People who paint models, nails and cakes at home need clean, dry air for an airbrush. The source must stand on the table beside them and go back in a cupboard afterwards. We need a small mains-driven airbrush air compressor for them. It must need no oiling and put no oil into the air.

The user sets the pressure by hand while reading it, then locks it against knocks. The machine stops by itself when the brush is shut and starts again on demand. Water must be caught where the user can see it, and let out with one finger. One hand carries the machine.

The maker is a small-appliance factory. New tooling must pay back over two years' output. Assembly is by line operators, with no matching or hand fitting of pieces.

| Need | Target or limit |
|---|---|
| Yearly volume | 50,000 |
| Free air delivered at 2 bar | at least 18 L/min |
| Working pressure | 0 to 2.5 bar, locked in steps of 0.1 bar or finer |
| Size without cord, handle up | at most 320 long x 160 wide x 260 mm high |
| Mass without cord | at most 5 kg |
| Hose connection | G1/8 male |
| Supply | 230 V, 50 Hz, BS 1363 plug |
| Safety | BS EN 60335-1; unharmed if left on or stalled |
| Duty | 20 minutes running, 20 minutes rest, indoors |
| Water held | one hour's spraying at 20 °C and 60% humidity |
| Force to drain at full pressure | at most 20 N |
| Tug on the hose | 20 N without shifting on a smooth table; 50 N without damage |
| Factory cost | at most £26 |

**Design reasoning**

**What the airbrush asks of the pump**

1. *Pressure band.* To hold 2.5 bar at the brush, the supply must stay above it. I choose a bought pressure switch that stops the motor at 4 bar and restarts it at 3 bar. If the switch sticks, only stalling and the thermal protector would stop the motor, somewhere past 4 bar. The head therefore carries a safety valve. It opens at 4.7 to 5.3 bar, above the switch's highest cut-off of 4.3 bar, and by 5.5 bar it passes 20 L/min, more than the pump gives there. Every pressurised piece must bear 5.5 bar, which puts 0.5 kN on each head bolt and less than 4 MPa in the bowl's wall; the warm bowl's creep is still to be worked out.

2. *No tank.* With the handle up the machine stands 230 mm high, which leaves 30 mm under the limit. A flat tank of 320 x 160 x 30 mm holds 1.5 L at most. Between 4 and 3 bar it gives 1.5 L of free air, or 5 seconds at 18 L/min. That does not pay for a pressure vessel. The price is frequent switching, because the head and water bowl together store less than 0.1 L: at 9 L/min, about 3,000 starts an hour. This stays open until the store is enlarged, or switch and motor are shown to bear it.

3. *Piston, not diaphragm.* A 40 mm bore and 14 mm stroke sweep 17.6 cm³, or 25.5 L/min at 1450 rpm. A diaphragm with a 5 mm stroke would need 67 mm diameter for the same volume. At 4 bar it would load the bearings with 1.4 kN, against 0.5 kN here.

4. *Four-pole motor, direct drive.* The dry seal rubs at 2 x 14 mm x 24.2 per second = 0.68 m/s. A two-pole motor would double that at the same stroke. Compressing 19 L/min to 4 bar takes about 65 W before friction (3.5 x 100 kPa x 0.32 L/s x 0.58), so a 125 W motor leaves 60 W for friction and, if that is its input, its own losses. These must be worked out.

**Fitting it on the table**

5. *Cylinder upright over the front of the motor.* From the shaft to the top of the fins is 104.5 mm. Laid sideways, with 71 mm to the far edge of the opposite feet, the machine would be 175.5 mm wide.

6. *Regulator in front of the head.* It is about 160 mm tall from drain to knob. On top of the head it would bring the height to about 325 mm. In front, its drain hangs 54 mm above the table, with room for a finger.

7. *Two aluminium housings.* A380 die castings with 3 mm walls hold the motor, crankcase and feet. A spigot joins them, because the rotor's air gap is only 0.35 mm. The spigot has 0.14 mm of play, and the shrunk-in stator takes up about 0.09 mm of it. Four long M4 screws draw the housings together.

**Compressing without oil**

8. *Rocking piston.* Rod and piston are one casting with no wrist pin. That saves a bearing which would have to run dry and hot. The piston tilts 6.6 degrees each way (7 mm throw over 61.2 mm). A flared PTFE cup follows the bore of a hard-anodised aluminium sleeve.

9. *Little dead space.* At top dead centre the crown is 0.8 mm below the seal plate; just before and after, its rocking edge passes at about 0.5 mm. Each further millimetre would add 1.26 cm³ of dead volume and cost about 2 L/min at 2 bar. Room for the reed's screw is sunk into the plate in four places, so plate and piston fit any way round.

10. *Valves that need no adjustment.* Air enters through housing slots, the crankcase and a 5 mm port in the piston, under a 0.1 mm stainless reed. It leaves under a silicone umbrella valve. The crankcase stays at room pressure, so its front cover is plain sheet. Intake air passes the bearings, so these need seals, which aren't specified yet.

11. *Overhung crank.* A sintered steel crank is pressed 13.5 mm onto the shaft and secured by an M5 set screw. The 503 N piston force acts 24.5 mm ahead of the front bearing's face. On the 9.92 mm shaft nose that gives about 130 MPa once a turn: an amplitude of 65 MPa, doubled by the press fit's edge, where C45 steel endures about 250 MPa. At the safety valve's 5.5 bar it is 691 N and about 180 MPa, against a yield of at least 340 MPa.

**Setting, locking and drying the air**

12. *Spring and diaphragm.* The main spring gives about 224 N at full travel over a 25 mm effective diameter, or 4.5 bar in eight turns. One turn is about 0.56 bar. Eighteen teeth lock the knob every 20 degrees, in steps of 0.03 bar. The knob lifts 3 mm to turn.

13. *Relief through the spring plate.* When the user lowers the setting, excess air lifts the plate off the valve stem and escapes through its centre.

14. *Water.* A vane swirls the air against a clear polycarbonate bowl, and a bronze filter follows. Solvents for nails and models can craze polycarbonate until it bursts, so a steel guard stands round the bowl, with eight slots that show the water. Two M3 screws hold it to the regulator body and not to the bowl, so it should stay in place when the bowl bursts; its ears must be calculated for that, and a burst tested. It comes off before the bowl is unscrewed. One hour at 18 L/min brings at most about 7.5 g of water. About 15 cm³ fits below the baffle.

15. *Hose tug.* The regulator hangs on one brass nipple. A 50 N tug at the outlet acts 75 mm from the head and gives about 90 MPa at the nipple's smaller thread. Drawn brass bar yields at 170 MPa or more. Sideways at the outlet's height, 50 N would also tip the machine: 50 N x 151 mm = 7.6 N·m, and the weight holds only 3.0 N·m. The front cover therefore has a 17 mm eye low on its right, and the hose runs through it before it is screwed on. A tug then acts on the machine at the eye, at most 49 mm above the table. The cover is 2 mm thick for this: 50 N pulling forward comes with up to 25 N more from the hose's run up to the outlet. These 75 N give about 135 MPa beside the eye, and the sheet yields at about 160 MPa.

**Making 50,000 a year**

- Housings, head, seal plate, rod and piston plate: A380 die castings, machined only where they fit or seal. Bearing seat and spigot are cut in one holding.
- Regulator body: zinc die casting, cored from both ends, then threaded.
- Rear cover, bonnet, knob, ring, bowl, baffle, vane and spring plate: injection mouldings. Outside threads are formed by splits in the mould; bonnet and bowl have flats at the seam.
- Crank: pressed and sintered, then bored and ground. Shaft, sleeve, nipples and drain pieces: turned.
- Handle and brackets: bent 6 mm wire with flattened, pierced ends.
- Reed, front cover and adjusting nut: blanked from strip. The edge of the cover's eye is coined round.
- Guard: deep drawn from steel sheet in three steps, then pierced.
- Feet, diaphragm and valve rubbers: compression moulded. Cup seal: turned from PTFE tube. Adjusting screw: cold headed. Filter: sintered bronze. Springs: coiled.
- Bought: stator with thermal protector, rotor, bearings, capacitor, switches, safety valve, gauge, cord with plug, second water trap, O-rings and screws.

**Assembly**

1. Press rotor and bearings on the shaft and put it in the front housing.
2. Lay the wave washer in the rear housing, shrink in the stator, close the housings and tighten the tie screws.
3. Press on the crank, backing the shaft through the 20 mm hole in the rear wall. Fit the set screw.
4. Build the rod with bearing, cup, plate and reed. Fit it on the crank pin with its clip.
5. Add sleeve, seal plate, head, pressure switch, safety valve, handle and head bolts.
6. Wire the motor, fit both covers and pull in the feet.
7. Build drain, bowl, guard and regulator on the bench. Wrench nipple, regulator and gauge into place on sealant.
8. Test earth, insulation, leaks and switching pressures.

**Check against the brief**

| Target | Verdict |
|---|---|
| 18 L/min at 2 bar | Not shown: 22 L/min before leakage, valve losses and intake heating, which may take at most 4 L/min together; to be worked out and tested |
| 0 to 2.5 bar, 0.1 bar steps | Met: range to 4.5 bar, motor restarts at 3 bar, steps of 0.03 bar |
| 320 x 160 x 260 mm | Met: 289 x 142 x 230 mm, including the switch lead's loop |
| 5 kg | Met: 4.35 kg |
| One-hand carrying | Brackets hold: 56 MPa, and mild steel yields above 200 MPa. The grip, 60 mm wide inside, must be widened for four fingers |
| G1/8, 230 V, BS 1363 | Met |
| BS EN 60335-1, left on or stalled | To be tested; earth, flame-retardant rear cover, thermal protector and safety valve serve it |
| Duty | To be tested; fins but no fan, so winding and surface temperatures must be calculated first |
| Water | Met on volume |
| Drain force | Met: 4.3 N of spring plus 5.4 to 10.2 N of pressure at the switch's highest cut-off, at most 15 N; at the safety valve's 5.5 bar, at most 18 N |
| Hose tug | At 50 N the inlet nipple holds by calculation, the threaded joints are to be tested; with the hose through its eye, the weight keeps the machine from tipping sideways in a level tug (50 N x 49 mm = 2.5 N·m, and the weight holds 42.7 N x 71 mm = 3.0 N·m). To the left and rising by 30°, 50 N gives about 5 N·m and tips it, so users on that side need a second eye there. 20 N needs the suction feet against sliding, and is to be tested |
| £26 | Not costed, nor is the tooling's payback over 100,000 machines; both are due before release; no tank, no wrist pin, moulded threads and the wire handle serve it; the safety valve, guard and second trap add to it |
| 50,000 a year | The processes suit it; cycle times, and tolerance sums for assembly without fitting, are to be worked out |

**Weak spots**

- Delivery falls to about 20 L/min at 3 bar and 19 at 4 bar, before leakage.
- There is no unloader, so the motor restarts against 3 bar. The air's torque peaks at about 2.5 N·m, and the motor gives at most 0.8 N·m at full load, so an unloader must be added unless the run-up is shown to suffice. This must be tested at low mains voltage.
- The eye helps only a hose that runs through it. With the hose led past it, 20 N sideways is already enough to tip the machine (20 N x 151 mm = 3.0 N·m), so the instructions must show the eye as the first step of fitting the hose. The hazard stays open until the design keeps the hose from being led past it.
- There is no intake filter, so dust reaches the cup. One must be added over the crankcase's four windows.
- Air reaches the bowl warm, so some water may still condense in the hose. A second clear trap for the brush end of the hose must therefore come in the box; it isn't in the model yet. It is to be bought, with G1/8 threads, a slotted metal guard, a push drain that needs at most 20 N, and 10 cm³ of room for the hour's 7.5 g.
- The drain's rim leaves the last 4.5 mm of water in the bowl, and must be slotted.

design.py (build123d, millimetres) builds the pieces and their assembly, and ends with product, the parts list, where each made piece names the folder of its shop programs. Its other words: bodies: what moves as one, the first standing still; joins: how the copies of a body hold; joints: a tree, each at 0 in the pose drawn; after: joints that move first; holds_by: the pair that keeps a setting, or hand, or load; stops: copies that meet at the end of a range; loops: pins that close a linkage; couples: gears, screws, belts and cables; followers: pushed along until they touch; springs: their two ends; cables: drawn only; order: each copy with the way it comes from, and how far; show: about six seconds of the product at work; set: formed after fitting; along: threaded on before the wire is fixed; bends: pressed aside as the other moves; in_place: wound, tied or threaded where it sits; limbs: a latch, tab or flap that bends as part of its piece; yearly: how many are made in a year; spec: the ratings, loads, sizes and flows of such a product; tolerances: datums, sizes and fits that matter, by piece. Part 1 of 3:

FILE: design.py
"""Tankless oil-free airbrush compressor: rocking piston, induction motor, filter regulator and gauge."""
from functools import cache
from math import acos, asin, ceil, cos, degrees, floor, hypot, radians, sin, tan

from build123d import *

# Threads: major diameter, pitch
M25, M3, M4, M5, M6, M8F, M10F, M30F, M36F = (2.5, 0.45), (3, 0.5), (4, 0.7), (5, 0.8), (6, 1), (8, 1), (10, 1), (30, 1.5), (36, 1.5)
G18, G14 = (9.73, 0.907), (13.16, 1.337)  # pipe threads 1/8 and 1/4: the outlet is ISO 228 G1/8, the ports are ISO 7-1 Rp
R18_IN, R14_IN, PIPE_TAPER, WRENCHED, STAND_OFF = 5.5, 7.5, 1 / 16, 1.5, 2.5  # ISO 7-1 R1/8 and R1/4 ends wedge in the ports, wrenched 1.5 past hand-tight
THREAD_DEPTH, THREAD_PLAY, THREAD_DRAW = 0.54, 0.1, 0.04  # in pitches; a moulded thread is smaller by its play, and drawn against its loaded flank
STOCK, ROOT_R = 0.5, 0.5  # on machined faces of castings; in their inside corners

# Housings: y runs back from the front face, z up from the motor's axis
AXIS_Z, BARREL_D, MOUTH_D, CORE_DRAFT, WALL = 60, 100, 94, 1.3, 3
SPLIT_Y, BACK_Y = 98, 178
COVER_D, COVER_T, GASKET_T, EAR, EAR_R, EAR_L, EAR_TAP = 101, 2, 0.8, 37, 4.5, 9, 7.5
HOSE_EYE_X, HOSE_EYE_Z, HOSE_EYE_D, HOSE_EYE_W = 58, -20, 17, 4  # takes a tug on the hose low down
LUG_Y, LUG_W, LUG_X, LUG_TOP, LUG_T, FOOT_X, FOOT_D, FOOT_HOLE = 17, 17, 56, -42, 4.5, 49.5, 43, 6
FRONT_WALL_Y, REAR_WALL_Y, TIE, TIE_BOSS_Y, TIE_L = 69, 23, 30, 80, 85  # the rear housing counts from its own cover face
SPIGOT_D, SPIGOT_L, SPIGOT_PLAY, LEAD_IN_C, STATOR_LEAD_IN, STATOR_SEAT_D, SEAT_DRAFT = 97, 3, 0.14, 0.5, 0.4, 93.9, 1  # the stator swells the spigot by 0.09
BOSS_D, LIP_D, LIP_T, WAVE_GAP, WAVE_PRELOAD = 34, 20, 2, 1.5, 0.6  # round the main bearings
STUD_X, STUD_H, STUD_TAP = 26, 5, 8  # earth and capacitor bosses
CYL_Y, DECK_Z, DECK_T, NECK_D, BOLT = 42, 70, 15.5, 76, 32
REAR_COVER_T, REAR_COVER_H, DISH_D, ROCKER_Z, GRIP_HOLE, GRIP_FLATS, GRIP_X, GRIP_Z = 2.4, 7, 92, 28, 12.7, 11.5, 26, 15

# Motor and pump
MAIN, BIG_END = (10, 26, 8), (8, 22, 7)  # bearings 6000 and 608: bore, outside, width
STATOR_D, STATOR_BORE, STACK_Y, STACK_L, WINDING_L, AIR_GAP = 94, 50, 95, 40, 14, 0.35
FRONT_BEARING_Y, REAR_BEARING_Y, SHAFT_D, ROTOR_SEAT_D, JOURNAL_D, NOSE_D, FLAT, FLAT_L = 66.5, 142, 12, 12.04, 10.01, 9.92, 4.2, 6
THROW, CRANK_T, CRANK_BORE, CRANK_BORE_L, CRANK_R, WEIGHT_R, COLLAR, COLLAR_D, PIN_D, PIN_L, SET_SCREW_Y = 7, 16.5, 9.9, 13.5, 13, 18, 1.8, 11.5, 8.005, 9.5, 10
BORE, SLEEVE_SEAT_D, SLEEVE_D, SLEEVE_L, SLEEVE_SEAT, SLEEVE_PROUD, TOP_GAP = 40, 46, 45.85, 21, 4, 0.8, 0.8
CUP_T, CUP_LIP_T, CUP_H, CUP_HOLE, CUP_LIP, CUP_HEEL_D, CUP_D, CUP_BITE, CROWN_T, CROWN_D, CROWN_SINK_D, PISTON_D = 0.8, 0.6, 4.5, 30, 3.8, 39.6, 40.8, 0.15, 4, 37.8, 9.4, 38
EYE_D, EYE_BORE, EYE_W, INLET_D, REED_Y, REED_W, REED_T, REED_SLOT_W, REED_SLOT_H, PISTON_TAP = 29, 22.03, 9, 5, 10.5, 9, 0.1, 9.2, 0.3, 9.5
ROD_L = DECK_Z - TOP_GAP - CROWN_T - CUP_T - THROW
CRANK_Y = CYL_Y + BIG_END[2] / 2 + COLLAR
SHAFT_Y = CRANK_Y + CRANK_T - CRANK_BORE_L
SHAFT_L = REAR_BEARING_Y + MAIN[2] + 1 - SHAFT_Y
FLAT_AT = CRANK_Y + SET_SCREW_Y - SHAFT_Y
REED_Z = CROWN_T - REED_SLOT_H

# Seal plate and head
PLATE_T, FLANGE_T, HEAD_H, HEAD_HALF, HEAD_PORT_Z, FIN_PITCH, FIN_T = 4.5, 7, 30, 40.5, 16.5, 7.4, 2.8
SLEEVE_RING, HEAD_RING, GROOVE_W, GROOVE_H = (41, 2.6), (61.6, 2.6), 3.3, 2  # O-rings: bore, cord
CHAMBER_D, CHAMBER_H, HEAD_TAP, POCKET_H, SCREW_ROOM_D, SCREW_ROOM_H, VALVE_STEM_D, VALVE_PORT, VALVE_PORT_D, RIM_PRELOAD = 58, 20.5, 13, 2.3, 7, 2, 3, 3.9, 2.5, 0.4
SAFETY_Y, SAFETY_Z, SAFETY_L = 18, 27, 22  # the safety valve's port; the folding handle passes over the valve

# Handle
WIRE, BEND_R, BRACKET_ANGLE, BRACKET_FOOT, BRACKET_RUN, BRACKET_RISE = 6, 12, 60, 13, 21, 23.2
FLAT_T, FLAT_W, FLAT_RUN, EYE_FLAT, EYE_IN, RIVET_HOLE, PIVOT_GAP = 0.4 * WIRE, 1.96 * WIRE, 1.2 * WIRE, 15, 6, 4.2, 0.2
HANDLE_L, HANDLE_SWING, GRIP_D, GRIP_FROM = 62, 228.2, 9, 18
HANDLE_X = BOLT + FLAT_T + PIVOT_GAP

# Filter regulator: z from the axis of its ports
REG_Y, REG_D, REG_TOP, REG_BOTTOM, PAD_Y, PAD_W, PAD_H, SIDE_X, SIDE_D = -36, 40, 25.5, -24, 20.5, 24.5, 20, 22, 18
DIAPHRAGM_Z, BOWL_Z, POCKET_D, COLUMN_D, COLUMN_TOP, COLUMN_END, RELIEF_W, RELIEF_D, MOUTH_C = 15, -15.5, 29, 15, 11.5, -14, 2.5, 36.2, 0.9
SEAT_Z, SEAT_D, THROAT_Z, STEM_D, GUIDE_D, PASSAGE_D, COLUMN_THREAD, COLUMN_RELIEF, VALVE_LIFT = -4, 5, 3, 3, 3.1, 4, 6.5, 2, 1
VALVE_SEAL_T, VALVE_BEAD, VALVE_GAP, VALVE_NECK_D, VALVE_HEAD_D, VALVE_HEAD_T, TAIL_D, TAIL_L, BALL_SEAT_D = 0.8, 0.4, 1, 2.4, 7.6, 1.5, 3.5, 9, 2.8
DIAPHRAGM_T, BEAD_D, BEAD_T, BEAD_SET, DISC_D, DISC_T, STUB_D = 0.8, 31.6, 2, 1.55, 21, 2, 6
MAIN_SPRING = dict(wire=2.2, outer=15, active_coils=4, free_length=25, fitted_length=24.9)  # 28 N/mm, 4.5 bar at full travel
RETURN_SPRING = dict(wire=0.5, outer=5, active_coils=10, free_length=27, fitted_length=20.5)
DRAIN_SPRING = dict(wire=0.5, outer=5, active_coils=7, free_length=15, fitted_length=10)  # 4.3 N shut
NUT_AF, NUT_T, NUT_TRAVEL, SCREW_COLLAR_D, SCREW_COLLAR_T, SQUARE, SQUARE_L, SCREW_L = 16, 5, 8, 10.5, 2, 5, 9.8, 15.5
NECK_TOP, TOWER_D, TOWER_TOP, CATCH_D, CATCH_Z, CATCH_RAMP, VENT_D, VENT_Z, BONNET_FLATS = 35.5, 24.1, 52, 23, 40.3, 30, 2, 37.5, 33.2
TEETH, TOOTH_FROM, TOOTH_TO, TOOTH_W, TOOTH_H, RIB_W, POINT = 18, 7.6, 9.3, 1.2, 2.7, 1.1, 35  # the knob's lock
FINGER_R, FINGER_T, FINGER_W, FINGER_TOP, CLICK_D, CLICK_Z, CLICK, CLICK_RAMP = 11.2, 1.3, 3, 60, 24, 59.3, 0.25, 30  # the knob clicks up and down with 11 N
KNOB_D, KNOB_Z, KNOB_TOP, BAND_Z, KNOB_PULL, BARB_BORE, FLUTES = 28.8, 36, 62.5, 57.3, 3, 23.5, 12
RING_D, RING_ROOT_D, RING_H, RING_RIBS, RING_THREAD_Z, RING_TURN = 40.6, 37, 7.5, 12, 3, 0.92
FILTER_D, FILTER_BORE, FILTER_L, VANE_H, BAFFLE_D, BAFFLE_TOP, BAFFLE_THREAD = 18.5, 14, 22, 6, 24, -8.3, 7
BOWL_D, BOWL_BORE, BOWL_END, BOWL_FLOOR, BOWL_RIBS, BOWL_RIB_Z, BOWL_RING, BOWL_STEP, BOWL_FLATS = 33.2, 28.4, -79, 2.5, 8, -37.5, (29, 1.5), 1.15, 34.3
DRAIN_D, DRAIN_H, DRAIN_L, DRAIN_TIP_D, DRAIN_LIFT, BARB_D, BARB_L = 12, 4.5, 12.5, 7.4, 1.5, 4.8, 6.5
DRAIN_THROAT, DRAIN_BORE, DRAIN_SEAT_Z, DRAIN_CUP_D, DRAIN_THREAD, DRAIN_RECESS, DRAIN_RING, PIN_RING = 4, 5.3, 1.5, 9, 7.5, 0.95, (8, 1.2), (2.5, 1.5)
PIN_HEAD_D, PIN_HEAD_T, PIN_STEM_D, PIN_SEAL_H, PIN_THREAD, PIN_RELIEF, SOCKET_D, SOCKET_L, BARB_WINDOW_Z = 6.5, 1.7, 3.4, 1.2, 3.8, 1.2, 3.7, 7.5, 2
PIN_SLOT_W, PIN_SLOT_H = 1, 0.8  # for a screwdriver
GUARD_D, GUARD_T, GUARD_X, GUARD_EAR, GUARD_LUG, GUARD_SLOTS = 38, 0.8, 23, 8, 11, 8
NIPPLE_AF, NIPPLE_BORE, G18_L, OUTLET_HEX = 14, 6.5, 10, 4.5
GAUGE_X, GAUGE_D, BEZEL_D, GAUGE_BACK, BEZEL_Z, GAUGE_TOP, DIAL_Z, WINDOW_D = -47.5, 41, 42.7, -7, 7, 15.5, 10, 36.5
PLUG_AT, PLUG_TURN = (147, 146, 24), -20

HEAD_Z = AXIS_Z + DECK_Z + PLATE_T
PORT_Z = HEAD_Z + HEAD_PORT_Z
INLET_HEX = CYL_Y - HEAD_HALF - REG_Y - PAD_Y - 2 * STAND_OFF
SPRING_Z = DIAPHRAGM_Z + DIAPHRAGM_T + DISC_T
NUT_Z = SPRING_Z + MAIN_SPRING["fitted_length"]
CEILING_Z = NUT_Z + NUT_T + SCREW_COLLAR_T
FILTER_Z = COLUMN_END - VANE_H - FILTER_L
RETURN_Z = SEAT_Z - VALVE_GAP - VALVE_HEAD_T - RETURN_SPRING["fitted_length"]
DRAIN_Z = BOWL_END + BOWL_FLOOR
DRAIN_PIN_Z = DRAIN_Z - DRAIN_L - DRAIN_LIFT

X, Y, Z, CUT = Vector(1, 0, 0), Vector(0, 1, 0), Vector(0, 0, 1), Mode.SUBTRACT


def slope(angle):
    return tan(radians(angle))


def polar(r, angle):
    return r * cos(radians(angle)), r * sin(radians(angle))


def four(a, b=None):
    return [(u * a, v * (b or a)) for u, v in ((1, 1), (-1, 1), (-1, -1), (1, -1))]


def outline(corners, plane=Plane.XZ):
    """A face through corners (u, v) or (u, v, radius)."""
    with BuildSketch() as sketch:
        Polygon(*[c[:2] for c in corners], align=None)
        for u, v, *radius in corners:
            if radius:
                fillet(sketch.vertices().sort_by_distance((u, v, 0))[0], radius[0])
    return plane * sketch.face()


def cone(at, way, d, length, taper=0):
    """A round of diameter d at a point, which narrows by its taper along way."""
    plane = Plane(at, x_dir=X if way.Z else -Z, z_dir=way)
    return Solid.make_cone(d / 2, d / 2 - length * slope(taper), length, plane) if taper else Solid.make_cylinder(d / 2, length, plane)


def hole(at, way, d, depth, taper=0):
    add(cone(at, way, d, depth, taper), mode=CUT)


def tapped(at, way, thread, depth):
    hole(at, way, thread[0], depth)
    hole(at, way, thread[0] - thread[1], depth + 2.5 * thread[1])


def turned(corners):
    """A piece that is one revolve of (radius, z) corners."""
    with BuildPart() as part:
        revolve(outline(corners), Axis.Z)
    return part.part


def tube(bore, d, length):
    return turned([(bore / 2, 0), (d / 2, 0), (d / 2, length), (bore / 2, length)])


def wound(section, pitch, turns=1):
    """A section of (radius, z) corners, swept up a right-hand helix."""
    return Solid.sweep(outline(section), Wire([Edge.make_helix(pitch, pitch * turns, section[0][0])]), is_frenet=True)


def groove_section(r, pitch):
    """The groove of an ISO thread whose crest lies at r."""
    root, half, flank = r - THREAD_DEPTH * pitch, pitch / 8, (THREAD_DEPTH * pitch + 0.05) * slope(30)
    return [(root, -half), (r + 0.05, -half - flank), (r + 0.05, half + flank), (root, half)]


def threaded(thread, z0, z1, load=0):
    """A threaded plug: a moulded thread that is loaded upward (1) or downward (-1), or with no load the room that it screws into."""
    d, pitch = thread
    r, end = d / 2 - abs(load) * THREAD_PLAY * pitch, 0.6 * pitch
    turn = wound(groove_section(r, pitch), pitch)
    with BuildPart() as part:
        revolve(outline([(0, z0), (r - end, z0), (r, z0 + end), (r, z1 - end), (r - end, z1), (0, z1)]), Axis.Z)
        for k in range(floor(z0 / pitch) - 1, ceil(z1 / pitch) + 1):
            add(Pos(0, 0, (k + load * THREAD_DRAW) * pitch) * turn, mode=CUT)
    return part.part


def taper_end(thread, depth):
    """(radius, distance from the shoulder) of an R thread, from its chamfered tip to the shoulder."""
    length, end, root = depth + STAND_OFF, 0.7 * thread[1], thread[0] / 2 + (STAND_OFF + WRENCHED) * PIPE_TAPER / 2
    crest = root - (length - end) * PIPE_TAPER / 2
    return [(crest - end, length), (crest, length - end), (root, 0)]


def cover_corners():
    lean = degrees(acos((COVER_D / 2 - EAR_R) / hypot(EAR, EAR)))
    return [c for a in range(0, 360, 90) for c in ((*polar(COVER_D / 2 / cos(radians(45 - lean)), a), COVER_D / 2), (*polar(COVER_D / 2 / cos(radians(lean)), a + 45), EAR_R))]


DECK = [c for a in range(0, 360, 90) for c in ((*polar(42, a), 150), (*polar(53, a + 45), 7))]
WELL = [c for a in range(0, 360, 90) for c in ((*polar(38, a), 100), (*polar(43.6, a + 37.5), 1.5), (*polar(38.2, a + 45), 4), (*polar(43.6, a + 52.5), 1.5))]


# Housings
def shell(length):
    """Barrel with cover ears and foot lugs, as cast; the die parts at x = 0."""
    with BuildPart() as part:
        extrude(outline(cover_corners(), Plane.XZ.offset(STOCK)), 2 * EAR_L + 2, dir=Y)
        revolve(outline([(0, -1), (58, -1), (58, EAR_L - 1), (49, EAR_L + 8), (0, EAR_L + 8)], Plane.XY), Axis.Y, mode=Mode.INTERSECT)
        add(cone((0, 0, 0), Y, BARREL_D, length))
        with BuildPart(mode=Mode.PRIVATE) as lug:
            side, under = LUG_X * slope(0.8), LUG_TOP - LUG_T
            extrude(outline([(0, under - side), (LUG_X + 1, under), (LUG_X + 1, LUG_TOP), (30.5, LUG_TOP + 0.4, 0.8), (29.5, LUG_TOP + 4), (0, LUG_TOP + 4)]), 40, dir=Y)
            plan = [(0, -LUG_W / 2 - side), (LUG_X, -LUG_W / 2, 4), (LUG_X, LUG_W / 2, 4), (0, LUG_W / 2 + side)]
            extrude(outline(plan, Plane((0, LUG_Y, 0))), -AXIS_Z, mode=Mode.INTERSECT)
            mirror(about=Plane.YZ)
        add(lug.part)
        for x, z in four(EAR):
            hole((x, -STOCK, z), Y, 3.1, EAR_L, 2)
    return part.part


def side_vents(y):
    """Four slots low in each side."""
    for way in (X, -X):
        with BuildSketch(Plane(way * BARREL_D / 2 + Y * y, x_dir=Y, z_dir=-way), mode=Mode.PRIVATE) as slots:
            with Locations([(0, way.X * 6 * k) for k in range(4)]):
                SlotOverall(12, 3.4)
        extrude(Plane(way * BARREL_D / 2 + Y * y, x_dir=Y, z_dir=-way) * slots.sketch_local, 9, taper=3, mode=CUT)


def cover_and_foot_holes():
    hole((0, 0, 0), -Y, 2 * BARREL_D, 1)
    for x, z in four(EAR):
        tapped((x, 0, z), Y, M4, EAR_TAP)
    for x in (-FOOT_X, FOOT_X):
        hole((x, LUG_Y, -AXIS_Z), Z, FOOT_HOLE, 20)


def roots(part, y):
    """The inside corners on a cross wall."""
    return part.edges().filter_by(Plane.XZ).filter_by_position(Axis.Y, y - 0.01, y + 0.01).filter_by(lambda edge: edge.is_interior)


def crank_room():
    return cone((0, -STOCK, 0), Y, MOUTH_D, FRONT_WALL_Y + STOCK, CORE_DRAFT)


def winding_room():
    return cone((0, SPLIT_Y + STOCK, 0), -Y, MOUTH_D, SPLIT_Y + STOCK - FRONT_WALL_Y - WALL, CORE_DRAFT)


def wiring_room():
    return cone((0, -STOCK, 0), Y, MOUTH_D, REAR_WALL_Y + STOCK, 1.5)


REAR_L = BACK_Y - SPLIT_Y + SPIGOT_L
REAR_FLOOR_Y = BACK_Y - REAR_BEARING_Y - MAIN[2] - WAVE_GAP
REAR_BOSS_Y, FRONT_BOSS_Y = BACK_Y - REAR_BEARING_Y + 1, FRONT_BEARING_Y + MAIN[2] + 1
STATOR_STOP_Y = BACK_Y - STACK_Y - STACK_L
WINDOWS = four(12, 27)


def stator_room():
    return cone((0, REAR_L + STOCK, 0), -Y, STATOR_D - 0.8, REAR_L + STOCK - REAR_WALL_Y - WALL, SEAT_DRAFT)


@cache
def front_casting():
    top, back = DECK_Z + STOCK, FRONT_WALL_Y + WALL
    with BuildPart() as deck:
        extrude(outline(DECK, Plane.XY.offset(top)), -DECK_T - 2)
        under = DECK_Z - DECK_T
        revolve(outline([(0, under - 1), (NECK_D / 2 - 1, under - 1), (56, under + 0.5), (56, top + 1), (0, top + 1)]), Axis.Z, mode=Mode.INTERSECT)
        add(cone((0, 0, 28), Z, NECK_D, under - 28))
    with BuildPart() as well:  # hollow of the deck, round the sleeve
        extrude(outline(WELL, Plane.XY.offset(top)), -DECK_T + WALL)
        draft(well.faces().filter_by(Plane.XY, reverse=True), Plane.XY.offset(top), -2.5)
        add(cone((0, 0, top - 1), -Z, NECK_D - 5, 28, 2))
        hole((0, -CYL_Y, 0), Y, BARREL_D, 2 * CYL_Y)
        hole((0, 0, 38), Z, SLEEVE_SEAT_D + 7, DECK_Z - SLEEVE_L + SLEEVE_SEAT - 38, 2)
    with BuildPart() as part:
        add(shell(SPLIT_Y + STOCK))
        with Locations((0, CYL_Y)):
            add(deck.part)
            add(well.part, mode=CUT)
            hole((0, 0, DECK_Z - 15), -Z, BORE + 3, 18, 2)
            for x, y in four(BOLT):
                hole((x, y, top), -Z, 4, DECK_T - WALL, 2)
        add([crank_room(), winding_room()], mode=CUT)
        add(cone((0, FRONT_WALL_Y, 0), -Y, BOSS_D, FRONT_WALL_Y - FRONT_BEARING_Y + LIP_T, 3))
        add(cone((0, back, 0), Y, BOSS_D, FRONT_BOSS_Y - back, 3))
        fillet(roots(part, FRONT_WALL_Y) + roots(part, back), ROOT_R)
        with BuildSketch(Plane.XZ.offset(-back)):
            with PolarLocations(hypot(TIE, TIE) + 1.6, 4, 45):
                SlotCenterToCenter(3.2, 9.4)
        extrude(amount=back - TIE_BOSS_Y, taper=3)
        for x, z in four(TIE):
            hole((x, TIE_BOSS_Y, z), -Y, 3.1, TIE_BOSS_Y - back, 2)
        hole((0, FRONT_BOSS_Y, 0), -Y, MAIN[1] - 0.8, FRONT_BOSS_Y - FRONT_BEARING_Y - STOCK, 2.5)
        hole((0, FRONT_BEARING_Y - LIP_T, 0), Y, LIP_D, LIP_T + STOCK, 3)
        for x, z in WINDOWS:
            hole((x, back, z), -Y, 13, WALL, 5)
        side_vents(86)
    return part.part

def make_front_housing():
    with BuildPart() as part:
        add(front_casting())
        cover_and_foot_holes()
        hole((0, SPLIT_Y, 0), Y, 2 * BARREL_D, 1)
        hole((0, SPLIT_Y, 0), -Y, SPIGOT_D, SPIGOT_L + 0.4)
        hole((0, FRONT_BEARING_Y, 0), Y, MAIN[1], 10)
        hole((0, FRONT_BOSS_Y, 0), -Y, MAIN[1] + 2 * LEAD_IN_C, LEAD_IN_C + 0.1, 45)
        for x, z in four(TIE):
            hole((x, TIE_BOSS_Y, z), -Y, M4[0], TIE_BOSS_Y - FRONT_WALL_Y)
        hole((0, CYL_Y, DECK_Z), Z, 2 * BARREL_D, 1)
        hole((0, CYL_Y, DECK_Z), -Z, SLEEVE_SEAT_D, SLEEVE_L)
        for x, y in four(BOLT):
            hole((x, CYL_Y + y, DECK_Z), -Z, M5[0], DECK_T + 2)
    return part.part


@cache
def rear_casting():
    back = REAR_WALL_Y + WALL
    with BuildPart() as part:
        add(shell(REAR_L + STOCK))
        add([wiring_room(), stator_room()], mode=CUT)
        add(cone((0, back, 0), Y, BOSS_D, REAR_BOSS_Y - back, 2))
        hole((0, REAR_BOSS_Y, 0), -Y, MAIN[1] - 0.8, REAR_BOSS_Y - REAR_FLOOR_Y - STOCK, 2.5)
        hole((0, REAR_WALL_Y, 0), Y, LIP_D, REAR_FLOOR_Y + STOCK - REAR_WALL_Y, 3)
        for x in (-STUD_X, STUD_X):
            add(cone((x, REAR_WALL_Y, 0), -Y, 9.5, STUD_H, 3))
            hole((x, REAR_WALL_Y - STUD_H, 0), Y, 3.1, STUD_H + 1, 2)
        fillet(roots(part, REAR_WALL_Y) + roots(part, back), ROOT_R)
        for x, z in WINDOWS:
            hole((x, back, z), -Y, 13, WALL, 5)
        side_vents(34)
    return part.part

def make_rear_housing():
    with BuildPart() as part:
        add(rear_casting())
        cover_and_foot_holes()
        hole((0, REAR_L, 0), Y, 2 * BARREL_D, 1)
        r = (SPIGOT_D - SPIGOT_PLAY) / 2
        revolve(outline([(r, REAR_L - SPIGOT_L), (55, REAR_L - SPIGOT_L), (55, REAR_L), (r - LEAD_IN_C, REAR_L), (r, REAR_L - LEAD_IN_C)], Plane.XY), Axis.Y, mode=CUT)
        hole((0, STATOR_STOP_Y, 0), Y, STATOR_SEAT_D, REAR_L)
        hole((0, REAR_FLOOR_Y, 0), Y, MAIN[1], 12)
        for y, d, c in ((REAR_L, STATOR_SEAT_D, STATOR_LEAD_IN), (REAR_BOSS_Y, MAIN[1], LEAD_IN_C)):
            hole((0, y, 0), -Y, d + 2 * c, c + 0.1, 45)
        for x, z in four(TIE):
            hole((x, REAR_WALL_Y, z), Y, 4.5, WALL)
        for x in (-STUD_X, STUD_X):
            hole((x, REAR_WALL_Y - STUD_H, 0), Y, M4[0], STUD_TAP)
    return part.part


def cover_plate(thickness):
    with BuildPart() as part:
        extrude(outline(cover_corners(), Plane.XY), thickness)
        with Locations(four(EAR)):
            Hole(4.5 / 2)
    return part.part


def make_front_cover():
    """It bears no pressure: the crankcase is the intake, open to the room through the windows and side vents. The hose runs through its eye."""
    x, z, r, rim = HOSE_EYE_X, HOSE_EYE_Z, HOSE_EYE_D / 2, HOSE_EYE_D / 2 + HOSE_EYE_W
    with BuildPart() as part:
        add(cover_plate(COVER_T))
        extrude(outline([(40, z - 16), (x, z - rim), (x, z + rim), (40, z + 17)], Plane.XY), COVER_T)
        hole((x, z, 0), Z, 2 * r + 2, COVER_T)
        with Locations((x, z)):
            add(turned([(r, 0, 0.9), (rim, 0), (rim, COVER_T), (r, COVER_T, 0.9)]))
    return part.part


def make_gasket():
    with BuildPart() as part:
        add(cover_plate(GASKET_T))
        Hole((MOUTH_D - 1) / 2)
    return part.part


def dish():
    r, depth = DISH_D / 2 - REAR_COVER_T, REAR_COVER_H - REAR_COVER_T
    return turned([(0, 0), (r, 0), (r - depth * slope(15), depth, 0.8), (0, depth)])


def grip_hole():
    """Its flats keep the cord grip from turning."""
    with BuildSketch() as sketch:
        Circle(GRIP_HOLE / 2 + 0.1)
        Rectangle(GRIP_FLATS + 0.2, 2 * GRIP_HOLE, mode=Mode.INTERSECT)
    return sketch.sketch


def make_rear_cover():
    with BuildPart() as part:
        extrude(outline(cover_corners(), Plane.XY), REAR_COVER_T)
        add(cone((0, 0, 0), Z, DISH_D, REAR_COVER_H, 15))
        fillet(part.edges().sort_by(SortBy.LENGTH)[-1], 0.8)
        fillet(part.edges().group_by(Axis.Z)[-1], 2.8)
        add(dish(), mode=CUT)
        with BuildSketch(Plane.XY.offset(REAR_COVER_H)):
            with PolarLocations(28.5, 11, 250, 176):
                SlotOverall(21, 2.8)
            with Locations((0, ROCKER_Z)):
                Rectangle(19.4, 13.1)
            with Locations((-GRIP_X, GRIP_Z), (-GRIP_X, -GRIP_Z)):
                add(grip_hole())
        extrude(amount=-REAR_COVER_T, taper=2, mode=CUT)
        for x, y in four(EAR):
            hole((x, y, REAR_COVER_T), -Z, 4.7, REAR_COVER_T, 2)
    return part.part


def make_foot():
    under, over = AXIS_Z + LUG_TOP - LUG_T - 0.1, AXIS_Z + LUG_TOP + 0.1
    r, stem = FOOT_D / 2, FOOT_HOLE / 2
    return turned([(0, 5), (11, 4.6, 20), (r - 2, 0), (r, 0), (r, 2, 1), (15, 7.5, 14), (7, 9.5, 1), (7, under), (stem, under), (stem, over), (4.2, over), (4.2, over + 2.5), (2.8, over + 8, 1), (0, over + 8)])


# Motor and pump
def shaft_profile():
    front, rear, stack = FRONT_BEARING_Y - SHAFT_Y, REAR_BEARING_Y - SHAFT_Y, STACK_Y - SHAFT_Y
    nose, journal, body, seat = NOSE_D / 2, JOURNAL_D / 2, SHAFT_D / 2 - 0.05, ROTOR_SEAT_D / 2
    return [(nose - 0.5, 0), (nose, 0.5), (nose, front - 1), (journal, front - 0.5), (journal, front + MAIN[2]), (body, front + MAIN[2]), (body, stack - 1), (seat, stack),
            (seat, stack + STACK_L), (body, stack + STACK_L + 1), (body, rear), (journal, rear), (journal, SHAFT_L - 0.5), (journal - 0.5, SHAFT_L)]


def make_shaft():
    with BuildPart() as part:
        revolve(outline([(0, 0), *shaft_profile(), (0, SHAFT_L)]), Axis.Z)
        with Locations((0, -FLAT, FLAT_AT)):  # the seat stays round at both ends
            Box(SHAFT_D, 2, FLAT_L, align=(Align.CENTER, Align.MAX, Align.CENTER), mode=CUT)
    return part.part


CRANK = [(*polar(CRANK_R * 2 ** 0.5, a), CRANK_R - 0.5) for a in (45, 135)] + [(-CRANK_R, -2, 2), (-WEIGHT_R, -5, 2), (-WEIGHT_R * 0.6, -WEIGHT_R, 12), (WEIGHT_R * 0.6, -WEIGHT_R, 12), (WEIGHT_R, -5, 2), (CRANK_R, -2, 2)]
CLIP_GROOVE = (COLLAR + BIG_END[2], 0.95, 7)  # DIN 6799 7: start, width, diameter


def crank_blank(stock=0):
    """Web with a counterweight for the big end and half the piston; the pin stands on z = 0, the shaft comes from below."""
    with BuildPart() as part:
        extrude(outline(CRANK, Plane.XY), -CRANK_T)
        add(cone((0, THROW, 0), Z, COLLAR_D, COLLAR + stock, 10))
        add(cone((0, THROW, 0), Z, PIN_D + 2 * stock, COLLAR + PIN_L + stock))
        hole((0, 0, -CRANK_T), Z, CRANK_BORE - 2 * stock, CRANK_BORE_L - stock)
    return part.part


def make_crank():
    start, width, d = CLIP_GROOVE
    with BuildPart() as part:
        add(crank_blank())
        chamfer(part.edges().group_by(Axis.Z)[-1], 0.4)
        with Locations((0, THROW, start)):
            add(tube(d, PIN_D + 1, width), mode=CUT)
        hole((0, 0, -SET_SCREW_Y), Y, M5[0], CRANK_R)
    return part.part


@cache
def rod_casting():
    """Origin at the big end; the die parts at y = 0."""
    with BuildPart() as part:
        revolve(outline([(0, ROD_L + STOCK), (PISTON_D / 2, ROD_L + STOCK), (PISTON_D / 2, ROD_L - 3, 1), (5, ROD_L - 5.5, 2), (4.5, ROD_L - 16, 2), (0, ROD_L - 18)]), Axis.Z)
        extrude(outline([(-7.5, 10), (7.5, 10), (5.5, ROD_L - 15, 20), (11, ROD_L - 3), (-11, ROD_L - 3), (-5.5, ROD_L - 15, 20)]), 2.75, both=True, taper=4)
        for way in (Y, -Y):
            add(cone((0, 0, 0), way, EYE_D, EYE_W / 2, 3))
        hole((0, -EYE_W / 2, 0), Y, BIG_END[1] - 0.8, EYE_W / 2 + BIG_END[2] / 2 - STOCK, 3)
        hole((0, EYE_W / 2, 0), -Y, 18.5, 2, 3)
        hole((0, 0, ROD_L + STOCK), -Z, 3.1, PISTON_TAP, 2)
    return part.part


def make_rod():
    with BuildPart() as part:
        add(rod_casting())
        hole((0, 0, ROD_L), Z, BORE, 1)
        hole((0, BIG_END[2] / 2, 0), -Y, EYE_BORE, EYE_W)
        tapped((0, 0, ROD_L), -Z, M4, PISTON_TAP)
        hole((0, REED_Y, ROD_L), -Z, INLET_D, 8)
        hole((0, -REED_Y, ROD_L), -Z, M3[0], 8)
    return part.part


CUP = [(CUP_HOLE / 2, 0), (CUP_HEEL_D / 2, 0, 1.4), (CUP_D / 2, CUP_LIP), (CUP_D / 2, CUP_H), (CUP_D / 2 - CUP_LIP_T, CUP_H), (CUP_HEEL_D / 2 - CUP_T + 0.1, CUP_T, 0.6), (CUP_HOLE / 2, CUP_T)]


def make_cup_seal():
    return turned(CUP)


def crown_casting():
    with BuildPart() as part:
        spigot, r, top = CUP_HOLE / 2 - 0.1, CROWN_D / 2, CROWN_T + STOCK
        bead = [(spigot + 1.4, 0), (spigot + 1.7, -CUP_BITE), (spigot + 2.1, -CUP_BITE), (spigot + 2.4, 0)]  # seals on the cup's flange
        revolve(outline([(0, -CUP_T), (spigot - 0.05, -CUP_T), (spigot, 0), *bead, (r - 0.15, 0, 0.6), (r, top), (0, top)]), Axis.Z)
    return part.part


def make_piston_plate():
    with BuildPart() as part:
        add(crown_casting())
        hole((0, 0, CROWN_T), Z, BORE, 1)
        with Locations((0, 0, CROWN_T)):
            Box(REED_SLOT_W, BORE, 2 * REED_SLOT_H, mode=CUT)  # keeps the reed over its port
            CounterSinkHole(4.5 / 2, CROWN_SINK_D / 2 + REED_SLOT_H, counter_sink_angle=90)
        hole((0, REED_Y, CROWN_T), -Z, INLET_D, 6)
        hole((0, -REED_Y, CROWN_T), -Z, 3.4, 6)
    return part.part


REED = [(x, y, REED_W / 2 - 0.5) for x, y in four(REED_W / 2, REED_Y + REED_W / 2)]


def make_reed():
    with BuildPart() as part:
        extrude(outline(REED, Plane.XY), REED_T)
        hole((0, -REED_Y, 0), Z, 3.2, 1)
    return part.part


SLEEVE_H, SLEEVE_LEAD_IN, SLEEVE_EDGE = SLEEVE_L + SLEEVE_PROUD, (1, 2.5), 0.15


def make_sleeve():
    """Its top enters the seal plate's groove and closes it; the O-ring presses it down on its seat."""
    r, bore, edge, (flare, lead) = SLEEVE_D / 2, BORE / 2, SLEEVE_EDGE, SLEEVE_LEAD_IN
    return turned([(bore + flare, 0), (r - 0.3, 0), (r, 0.3), (r, SLEEVE_H - edge), (r - edge, SLEEVE_H), (bore + edge, SLEEVE_H), (bore, SLEEVE_H - edge), (bore, lead)])


def groove_radius(ring):
    return (ring[0] + ring[1]) / 2


SLEEVE_GROOVE = ((SLEEVE_SEAT_D - GROOVE_W) / 2, GROOVE_H + SLEEVE_PROUD)  # radius, depth; the ring's outside grips its wall
SCREW_ROOMS = [polar(REED_Y, angle) for angle in range(0, 360, 90)]  # they clear the reed's screw, whichever way plate and rod are fitted


def plate_casting():
    with BuildPart() as part:
        extrude(outline(DECK, Plane.XY.offset(-STOCK)), PLATE_T + 2 * STOCK, taper=2)
    return part.part


def make_seal_plate():
    with BuildPart() as part:
        add(plate_casting())
        hole((0, 0, 0), -Z, 120, 1)
        hole((0, 0, PLATE_T), Z, 120, 1)
        for r, depth, z in ((*SLEEVE_GROOVE, 0), (groove_radius(HEAD_RING), GROOVE_H, PLATE_T - GROOVE_H)):
            with Locations((0, 0, z)):
                add(tube(2 * r - GROOVE_W, 2 * r + GROOVE_W, depth), mode=CUT)
        with Locations(four(BOLT)):
            Hole(5.5 / 2, 10)
        with Locations(four(VALVE_PORT)):
            Hole(VALVE_PORT_D / 2, 10)
        Hole(VALVE_STEM_D / 2, 10)
        hole((0, 0, 0), Z, 6, POCKET_H)
        for x, y in SCREW_ROOMS:
            hole((x, y, 0), Z, SCREW_ROOM_D, SCREW_ROOM_H)
    return part.part


def make_outlet_valve():
    """Umbrella on z = 0; its rim is moulded lower than its seat, so that it presses."""
    stem, under = VALVE_STEM_D / 2, POCKET_H - PLATE_T
    return turned([(0, under - 2), (1.2, under - 2), (2.1, under - 0.4), (2.1, under), (stem, under), (stem, 0.6), (4, 0.6), (8, -RIM_PRELOAD), (8.7, -RIM_PRELOAD), (8.7, 0.6), (4, 2, 8), (0, 2)])


def fin(half, radius):
    with BuildPart() as part:
        shoulder = HEAD_H - half * slope(5.5)
        extrude(outline([(-half, 2), (half, 2), (half - 0.7, shoulder, radius), (0, HEAD_H + 0.5, 3 * half), (0.7 - half, shoulder, radius)]), FIN_T, both=True)
        extrude(outline([(-FIN_T / 2, FLANGE_T - 1), (FIN_T / 2, FLANGE_T - 1), (0.8, HEAD_H + 1), (-0.8, HEAD_H + 1)], Plane.YZ), 50, both=True, mode=Mode.INTERSECT)
    return part.part


@cache
def head_casting():
    with BuildPart() as part:
        extrude(outline(DECK, Plane.XY.offset(-STOCK)), FLANGE_T + STOCK)
        draft(part.faces().filter_by(Plane.XY, reverse=True), Plane.XY, 2)
        fillet(part.edges().group_by(Axis.Z)[-1], 0.6)
        r, roof = CHAMBER_D / 2, CHAMBER_H + WALL
        revolve(outline([(0, 1), (r + WALL, 1), (r + WALL - 1, roof, 5), (0, roof)]), Axis.Z)
        with BuildSketch(Plane.XY.offset(1)):
            Rectangle(38, 8 * FIN_PITCH)
        extrude(amount=roof - 2, taper=1.5)
        for k in range(-5, 6):
            with Locations((0, k * FIN_PITCH)):
                add(fin(*{5: (18.5, 7), 4: (25.5, 8)}.get(abs(k), (HEAD_HALF - 0.7 - 0.2 * k * k, 11))))
        with BuildPart() as ports:  # front and rear port bosses
            top = HEAD_PORT_Z + 8.5
            extrude(outline([(-8.5, 3), (8.5, 3), (8, top, 7.5), (-8, top, 7.5)]), HEAD_HALF + 1, both=True)
            extrude(outline([(-HEAD_HALF - 0.3, 3), (HEAD_HALF + 0.3, 3), (HEAD_HALF - 0.3, top + 1), (0.3 - HEAD_HALF, top + 1)], Plane.YZ), 10, both=True, mode=Mode.INTERSECT)
        add(cone((0, SAFETY_Y, CHAMBER_H), Z, 17, HEAD_H - CHAMBER_H, 2))  # the safety valve's boss, in a gap in the fins
        hole((0, SAFETY_Y, HEAD_H + 1), -Z, 18.4, HEAD_H + 1 - SAFETY_Z, 3)
        revolve(outline([(0, -STOCK), (r, -STOCK), (r - 1, CHAMBER_H, 2.5), (0, CHAMBER_H)]), Axis.Z, mode=CUT)
        hole((0, SAFETY_Y, SAFETY_Z + 1), -Z, 8.4, SAFETY_Z + 2 - CHAMBER_H, 1.5)
        for way in (Y, -Y):  # the ports and the bosses under them are cored
            hole(way * (HEAD_HALF + 1) + Z * HEAD_PORT_Z, -way, 8.4, HEAD_TAP + 3, 1.5)
            with BuildSketch(Plane(way * (HEAD_HALF - 4.2) - Z * STOCK)):
                SlotOverall(13, 3.6)
            extrude(amount=9.5, taper=3, mode=CUT)
    return part.part


def make_head():
    with BuildPart() as part:
        add(head_casting())
        hole((0, 0, 0), -Z, 120, 1)
        for x, y in four(BOLT):
            hole((x, y, 0), Z, 5.5, FLANGE_T)
        for way in (Y, -Y):
            hole(way * (HEAD_HALF + 1) + Z * HEAD_PORT_Z, -way, G18[0], HEAD_TAP + 4)
        hole((0, SAFETY_Y, SAFETY_Z + 1), -Z, G18[0], SAFETY_Z + 2 - CHAMBER_H)
    return part.part


# Handle
def flattened(plane, length, hole_d):
    """A rod's hammered end along the plane's z, thin along its x, with a hole."""
    with BuildPart() as part:
        with BuildSketch():
            Rectangle(FLAT_T, FLAT_W)
        extrude(amount=length)
        with BuildSketch(Plane.XY.offset(length)):
            Rectangle(FLAT_T, FLAT_W)
        with BuildSketch(Plane.XY.offset(length + FLAT_RUN)):
            Circle(WIRE / 2)
        loft()
        hole((-WIRE, 0, EYE_IN), X, hole_d, 2 * WIRE)
    return plane * part.part


RISE = Vector(0, *polar(1, BRACKET_ANGLE))
KNEE = Y * (BRACKET_RUN - EYE_IN + BEND_R * slope(BRACKET_ANGLE / 2))
BRACKET_END = KNEE + RISE * (BEND_R * slope(BRACKET_ANGLE / 2) + BRACKET_RISE)
PIVOT = Vector(0, CYL_Y + BOLT, HEAD_Z + FLANGE_T + FLAT_T / 2) + BRACKET_END - RISE * EYE_IN
HANDLE_REST = degrees(asin((PIVOT.Z - AXIS_Z - BARREL_D / 2 - GRIP_D / 2) / HANDLE_L))


def rod_along(corners, d):
    with BuildPart() as part:
        with BuildLine() as path:
            FilletPolyline(*corners, radius=BEND_R)
        with BuildSketch(Plane(corners[0], z_dir=Vector(corners[1]) - Vector(corners[0]))):
            Circle(d / 2)
        sweep(path=path.line)
    return part.part


def make_bracket():
    """Origin in the bolt's hole."""
    with BuildPart() as part:
        add(rod_along([Y * (BRACKET_FOOT + FLAT_RUN - EYE_IN), KNEE, BRACKET_END - RISE * (EYE_FLAT + FLAT_RUN)], WIRE))
        add(flattened(Plane(-Y * EYE_IN, x_dir=Z, z_dir=Y), BRACKET_FOOT, 5.5))
        add(flattened(Plane(BRACKET_END, x_dir=X, z_dir=-RISE), EYE_FLAT, RIVET_HOLE))
    return part.part


def loop(start):
    return [(-HANDLE_X, start, 0), (-HANDLE_X, HANDLE_L, 0), (HANDLE_X, HANDLE_L, 0), (HANDLE_X, start, 0)]


def make_handle():
    """Origin midway between the rivets."""
    with BuildPart() as part:
        add(rod_along(loop(EYE_FLAT + FLAT_RUN - EYE_IN), WIRE))
        for x in (-HANDLE_X, HANDLE_X):
            add(flattened(Plane((x, -EYE_IN, 0), x_dir=X, z_dir=Y), EYE_FLAT, RIVET_HOLE))
    return part.part


def make_grip():
    with BuildPart() as part:
        add(rod_along(loop(GRIP_FROM), GRIP_D))
        add(rod_along(loop(GRIP_FROM - 1), WIRE), mode=CUT)
    return part.part


# Filter regulator
WEB_Y, WEB_T, SIDE_CORE, GUIDE_BOSS_D, VALVE_ROOM_D = 6.4, 2.1, 4.5, 8, 8.9  # wall between inlet and outlet pockets, cored gauge ports


def outlet_pocket():
    return cone((0, 0, DIAPHRAGM_Z + STOCK), -Z, POCKET_D, DIAPHRAGM_Z + STOCK + 9, 1)


def inlet_pocket():
    return cone((0, 0, BOWL_Z - STOCK), Z, POCKET_D, COLUMN_TOP - WALL - BOWL_Z + STOCK, 1)

@cache
def body_casting():
    """The die parts at y = 0."""
    with BuildPart() as outlet:
        add(outlet_pocket())
        extrude(outline([(WEB_Y - 0.5, -10), (20, -10), (20, COLUMN_TOP), (WEB_Y, COLUMN_TOP)], Plane.YZ), 20, both=True, mode=CUT)
        hole((0, 0, -10), Z, COLUMN_D + 0.4, 10 - PASSAGE_D / 2, 1.5)
        hole((0, 0, SEAT_Z), Z, GUIDE_BOSS_D + 0.4, COLUMN_TOP - SEAT_Z, 1.2)
    with BuildPart() as inlet:
        add(inlet_pocket())
        extrude(outline([(WEB_Y + WEB_T - 0.5, BOWL_Z + 2), (-20, BOWL_Z + 2), (-20, COLUMN_TOP), (WEB_Y + WEB_T, COLUMN_TOP)], Plane.YZ), 20, both=True, mode=CUT)
    with BuildPart() as part:
        add(cone((0, 0, REG_BOTTOM), Z, REG_D, REG_TOP - REG_BOTTOM))
        for width, height, y in ((PAD_W, PAD_H, PAD_Y), (PAD_W + 5, PAD_H - 2, PAD_Y - 5)):
            for way in (Y, -Y):
                with BuildSketch(Plane(way * 10, x_dir=X, z_dir=way)):
                    RectangleRounded(width + 0.5, height + 0.5, 1)
                extrude(amount=y - 10, taper=1.5)
        chamfer([e for e in part.edges() if abs(abs(e.center().Y) - PAD_Y) < 0.01], 0.4)
        add(cone(-X * SIDE_X, X, SIDE_D, 2 * SIDE_X))
        fillet([e for e in part.edges() if abs(abs(e.center().X) - SIDE_X) < 0.01], 0.6)
        with BuildSketch(Plane.XY.offset(REG_BOTTOM)):  # lugs for the bowl's guard
            SlotCenterToCenter(2 * GUARD_X, GUARD_EAR)
        extrude(amount=GUARD_LUG)
        hole((0, 0, REG_TOP), -Z, M36F[0] - 2.2, REG_TOP - DIAPHRAGM_Z - STOCK, 1.5)
        hole((0, 0, REG_BOTTOM), Z, M36F[0] - 2.2, BOWL_Z - STOCK - REG_BOTTOM, 1.5)
        add([outlet.part, inlet.part], mode=CUT)
        add(cone((0, 0, BOWL_Z + 2), -Z, COLUMN_D, BOWL_Z + 2 - COLUMN_END, 1.5))
        hole((0, 0, COLUMN_END), Z, 8.4, SEAT_Z - STOCK - COLUMN_END, 1.5)
        hole((0, 0, SEAT_Z - STOCK), Z, SEAT_D - 0.6, THROAT_Z - SEAT_Z, 2)
        hole((0, 0, COLUMN_TOP), -Z, GUIDE_D - 0.5, COLUMN_TOP - THROAT_Z - 2, 1.5)
        for way in (Y, -Y):
            hole(way * PAD_Y, -way, 11, 9, 2)
        for way in (X, -X):  # the right gauge port stays blind, behind a cast wall of 3 mm
            hole(way * SIDE_X, -way, 8.5, SIDE_CORE, 3)
    return part.part


def make_regulator_body():
    with BuildPart() as part:
        add(body_casting())
        add([threaded(M36F, DIAPHRAGM_Z + 0.2, REG_TOP + 2), threaded(M36F, REG_BOTTOM - 2, BOWL_Z - 0.2)], mode=CUT)
        for z, mouth, way in ((DIAPHRAGM_Z, REG_TOP, Z), (BOWL_Z, REG_BOTTOM, -Z)):
            hole((0, 0, z), way, RELIEF_D, RELIEF_W)
            hole((0, 0, mouth), -way, RELIEF_D, MOUTH_C + 0.1, 45)
        add(threaded(M10F, COLUMN_END - 1, COLUMN_END + COLUMN_THREAD + 1), mode=CUT)
        hole((0, 0, COLUMN_END + COLUMN_THREAD), Z, M10F[0] + 0.2, COLUMN_RELIEF)
        hole((0, 0, SEAT_Z), -Z, VALVE_ROOM_D, COLUMN_RELIEF)
        hole((0, 0, SEAT_Z), Z, SEAT_D, THROAT_Z - SEAT_Z)
        hole((0, 0, SEAT_Z), Z, GUIDE_D, COLUMN_TOP - SEAT_Z)
        for way in (Y, -Y):
            hole(way * PAD_Y, -way, G14[0], 9)
        hole((0, 0, 0), -Y, PASSAGE_D, 10)
        hole(-X * SIDE_X, X, G18[0], 9.5)
        for x in (-GUARD_X, GUARD_X):
            tapped((x, 0, REG_BOTTOM), Z, M3, 7.5)
    return part.part


HOSE_END = [(G18[0] / 2 - 0.6, G18_L), (G18[0] / 2, G18_L - 0.6), (G18[0] / 2, 1.5), (G18[0] / 2 - 0.6, 1.5), (G18[0] / 2 - 0.6, 0)]  # G1/8; the hose's washer seals on its tip

def nipple_ends(hexagon, end):
    """Each from its tip to the hexagon's corner: R1/4 below z = 0, the other end above the hexagon."""
    corner, flat = NIPPLE_AF * 0.6, NIPPLE_AF / 2 - 0.05
    shoulder = [(flat, 0), (corner, (flat - corner) * slope(30))]
    return [(r, -z) for r, z in taper_end(G14, R14_IN) + shoulder], [(r, hexagon + z) for r, z in end + shoulder]


def make_nipple(hexagon=OUTLET_HEX, end=HOSE_END):
    lower, upper = nipple_ends(hexagon, end)
    with BuildPart() as part:
        revolve(outline([(NIPPLE_BORE / 2, lower[0][1]), *lower, *upper[::-1], (NIPPLE_BORE / 2, upper[0][1])]), Axis.Z)
        with BuildSketch():
            RegularPolygon(NIPPLE_AF / 2, 6, major_radius=False)
        extrude(amount=40, both=True, mode=Mode.INTERSECT)
    return part.part


def make_inlet_nipple():
    return make_nipple(INLET_HEX, taper_end(G18, R18_IN))


BONNET_Z, SKIRT_TOP = DIAPHRAGM_Z + BEAD_SET, REG_TOP - 0.3


def pointed(r0, r1, width, base, tip):
    """A radial blade along x whose edge at height tip is a gable, so that it finds the gap between two others."""
    eaves = tip - width / 2 / slope(POINT) * (1 if tip > base else -1)
    root = width / 2 + abs(eaves - base) * slope(0.6)
    return Solid.extrude(outline([(-root, base), (root, base), (width / 2, eaves), (0, tip), (-width / 2, eaves)], Plane.YZ.offset(r0)), X * (r1 - r0))


def catch_face(r, z):
    """A point of the ramp on which the knob's barbs meet the tower."""
    return r, z + (r - BARB_BORE / 2) * slope(CATCH_RAMP)


def fingers():
    """Two springs on the tower, whose noses click over the bead in the knob"""
    nose, back, rise = CLICK_D / 2, FINGER_R - FINGER_T, FINGER_TOP - CLICK_Z - 0.1
    with BuildPart() as part:
        revolve(outline([(back - 0.5, TOWER_TOP - 1), (back - 0.5, TOWER_TOP), (back, TOWER_TOP + 0.5, 0.8), (back + 0.3, FINGER_TOP), (nose - rise * slope(CLICK_RAMP), FINGER_TOP), (nose, CLICK_Z + 0.1), (nose, CLICK_Z - 0.1),
                         (FINGER_R, CLICK_Z - 0.1 - (nose - FINGER_R) / slope(CLICK_RAMP)), (FINGER_R, TOWER_TOP - 1)]), Axis.Z)
        with BuildSketch(Plane.XY.offset(TOWER_TOP - 1)):
            Rectangle(KNOB_D, FINGER_W + 0.2)
        extrude(amount=FINGER_TOP - TOWER_TOP + 2, taper=1, mode=Mode.INTERSECT)
    return part.part


def bonnet_room():
    """The spring's room, and the hexagon that guides the nut"""
    roof = NECK_TOP - 2.5
    with BuildPart() as part:
        lip = [(BEAD_D / 2 + 0.2, DIAPHRAGM_Z), (BEAD_D / 2 + 0.1, BONNET_Z)]  # seats on the body and sets the bead's squeeze
        revolve(outline([(0, DIAPHRAGM_Z), *lip, (POCKET_D / 2, BONNET_Z), (POCKET_D / 2 - 0.1, SKIRT_TOP - 4, 1), (11.4, SKIRT_TOP - 1.5, 1), (11.2, roof, 0.8), (0, roof)]), Axis.Z)
        with BuildSketch(Plane.XY.offset(roof)):
            RegularPolygon(NUT_AF / 2 + 0.35, 6, major_radius=False)
        extrude(amount=CEILING_Z - roof, taper=0.5)
    return part.part


def bonnet_vent():
    return cone((TOWER_D / 2, 0, VENT_Z), -X, VENT_D, 5, 1)


def make_bonnet():
    tower = TOWER_D / 2
    with BuildPart() as part:
        add([threaded(M36F, DIAPHRAGM_Z, SKIRT_TOP, 1), threaded(M30F, SKIRT_TOP - 1, NECK_TOP, 1)])
        Box(REG_D, BONNET_FLATS, 4 * NECK_TOP, mode=Mode.INTERSECT)  # flats keep the mould's seam and the gate's stub clear of the body's thread
        revolve(outline([(0, NECK_TOP), (CATCH_D / 2, NECK_TOP), catch_face(CATCH_D / 2, CATCH_Z), catch_face(tower, CATCH_Z), (tower - 0.12, TOWER_TOP - 1.2), (FINGER_R + 0.1, TOWER_TOP), (0, TOWER_TOP)]), Axis.Z)
        add(fingers())
        with PolarLocations(0, TEETH, 180 / TEETH):
            add(pointed(TOOTH_FROM, TOOTH_TO, TOOTH_W, TOWER_TOP, TOWER_TOP + TOOTH_H))
        add([bonnet_room(), bonnet_vent()], mode=CUT)
        hole((0, 0, TOWER_TOP), -Z, 7.6, 3, 1)
    return part.part


def make_knob():
    r, bore, ceiling, barb, catch = KNOB_D / 2, TOWER_D / 2 + 0.3, KNOB_TOP - 2, BARB_BORE / 2, CATCH_Z - KNOB_PULL
    bead, middle, half = CLICK_D / 2 - CLICK, CLICK_Z - KNOB_PULL / 2, KNOB_PULL / 2 - CLICK / slope(CLICK_RAMP) - 0.15
    with BuildPart() as part:
        revolve(outline([(0, KNOB_TOP), (r - 0.1, KNOB_TOP, 2), (r, BAND_Z), (r - 0.3, KNOB_Z, 0.4), (bore, KNOB_Z), (bore - 0.24, ceiling, 0.6), (0, ceiling)]), Axis.Z)
        flank = 0.6 / slope(CLICK_RAMP)
        revolve(outline([(bead + 0.6, middle - half - flank), (bead, middle - half), (bead, middle + half), (bead + 0.6, middle + half + flank)]), Axis.Z)
        hook = revolve(outline([(bore + 0.3, KNOB_Z), (bore - 0.1, KNOB_Z), (barb, catch - 0.3), (barb, catch), catch_face(bore + 0.3, catch)]), Axis.Z, 30, mode=Mode.PRIVATE)
        with PolarLocations(0, 3, 45):  # the skirt bends between three barbs
            add(hook)
        with BuildSketch(Plane.XY.offset(KNOB_Z)):
            with PolarLocations(r, FLUTES, 180 / FLUTES):
                Rectangle(1.7, 4.4)
        extrude(amount=BAND_Z - KNOB_Z, taper=0.8, mode=CUT)
        drop = ceiling - TOWER_TOP
        with BuildSketch(Plane.XY.offset(ceiling)):  # hub
            RectangleRounded(SQUARE + 3.2, SQUARE + 3.2, 1)
        extrude(amount=-drop, taper=0.6)
        with PolarLocations(0, TEETH // 3):  # ribs that drop between the bonnet's teeth
            add(pointed(SQUARE / 2, TOOTH_TO + 1, RIB_W, ceiling, TOWER_TOP + 0.1) & cone((0, 0, ceiling), -Z, 2 * TOOTH_TO, drop, 0.8))
        with BuildSketch(Plane.XY.offset(ceiling - drop)):
            Rectangle(SQUARE + 0.35, SQUARE + 0.35)
        extrude(amount=drop, taper=0.6, mode=CUT)
        with BuildSketch(Plane.XY.offset(KNOB_TOP)):  # label field
            RectangleRounded(13, 15, 0.8)
        extrude(amount=-0.3, taper=10, mode=CUT)
    return part.part


def ring_thread(section):
    return Pos(0, 0, RING_THREAD_Z + 2 * THREAD_DRAW * M30F[1]) * wound(section, M30F[1], RING_TURN)
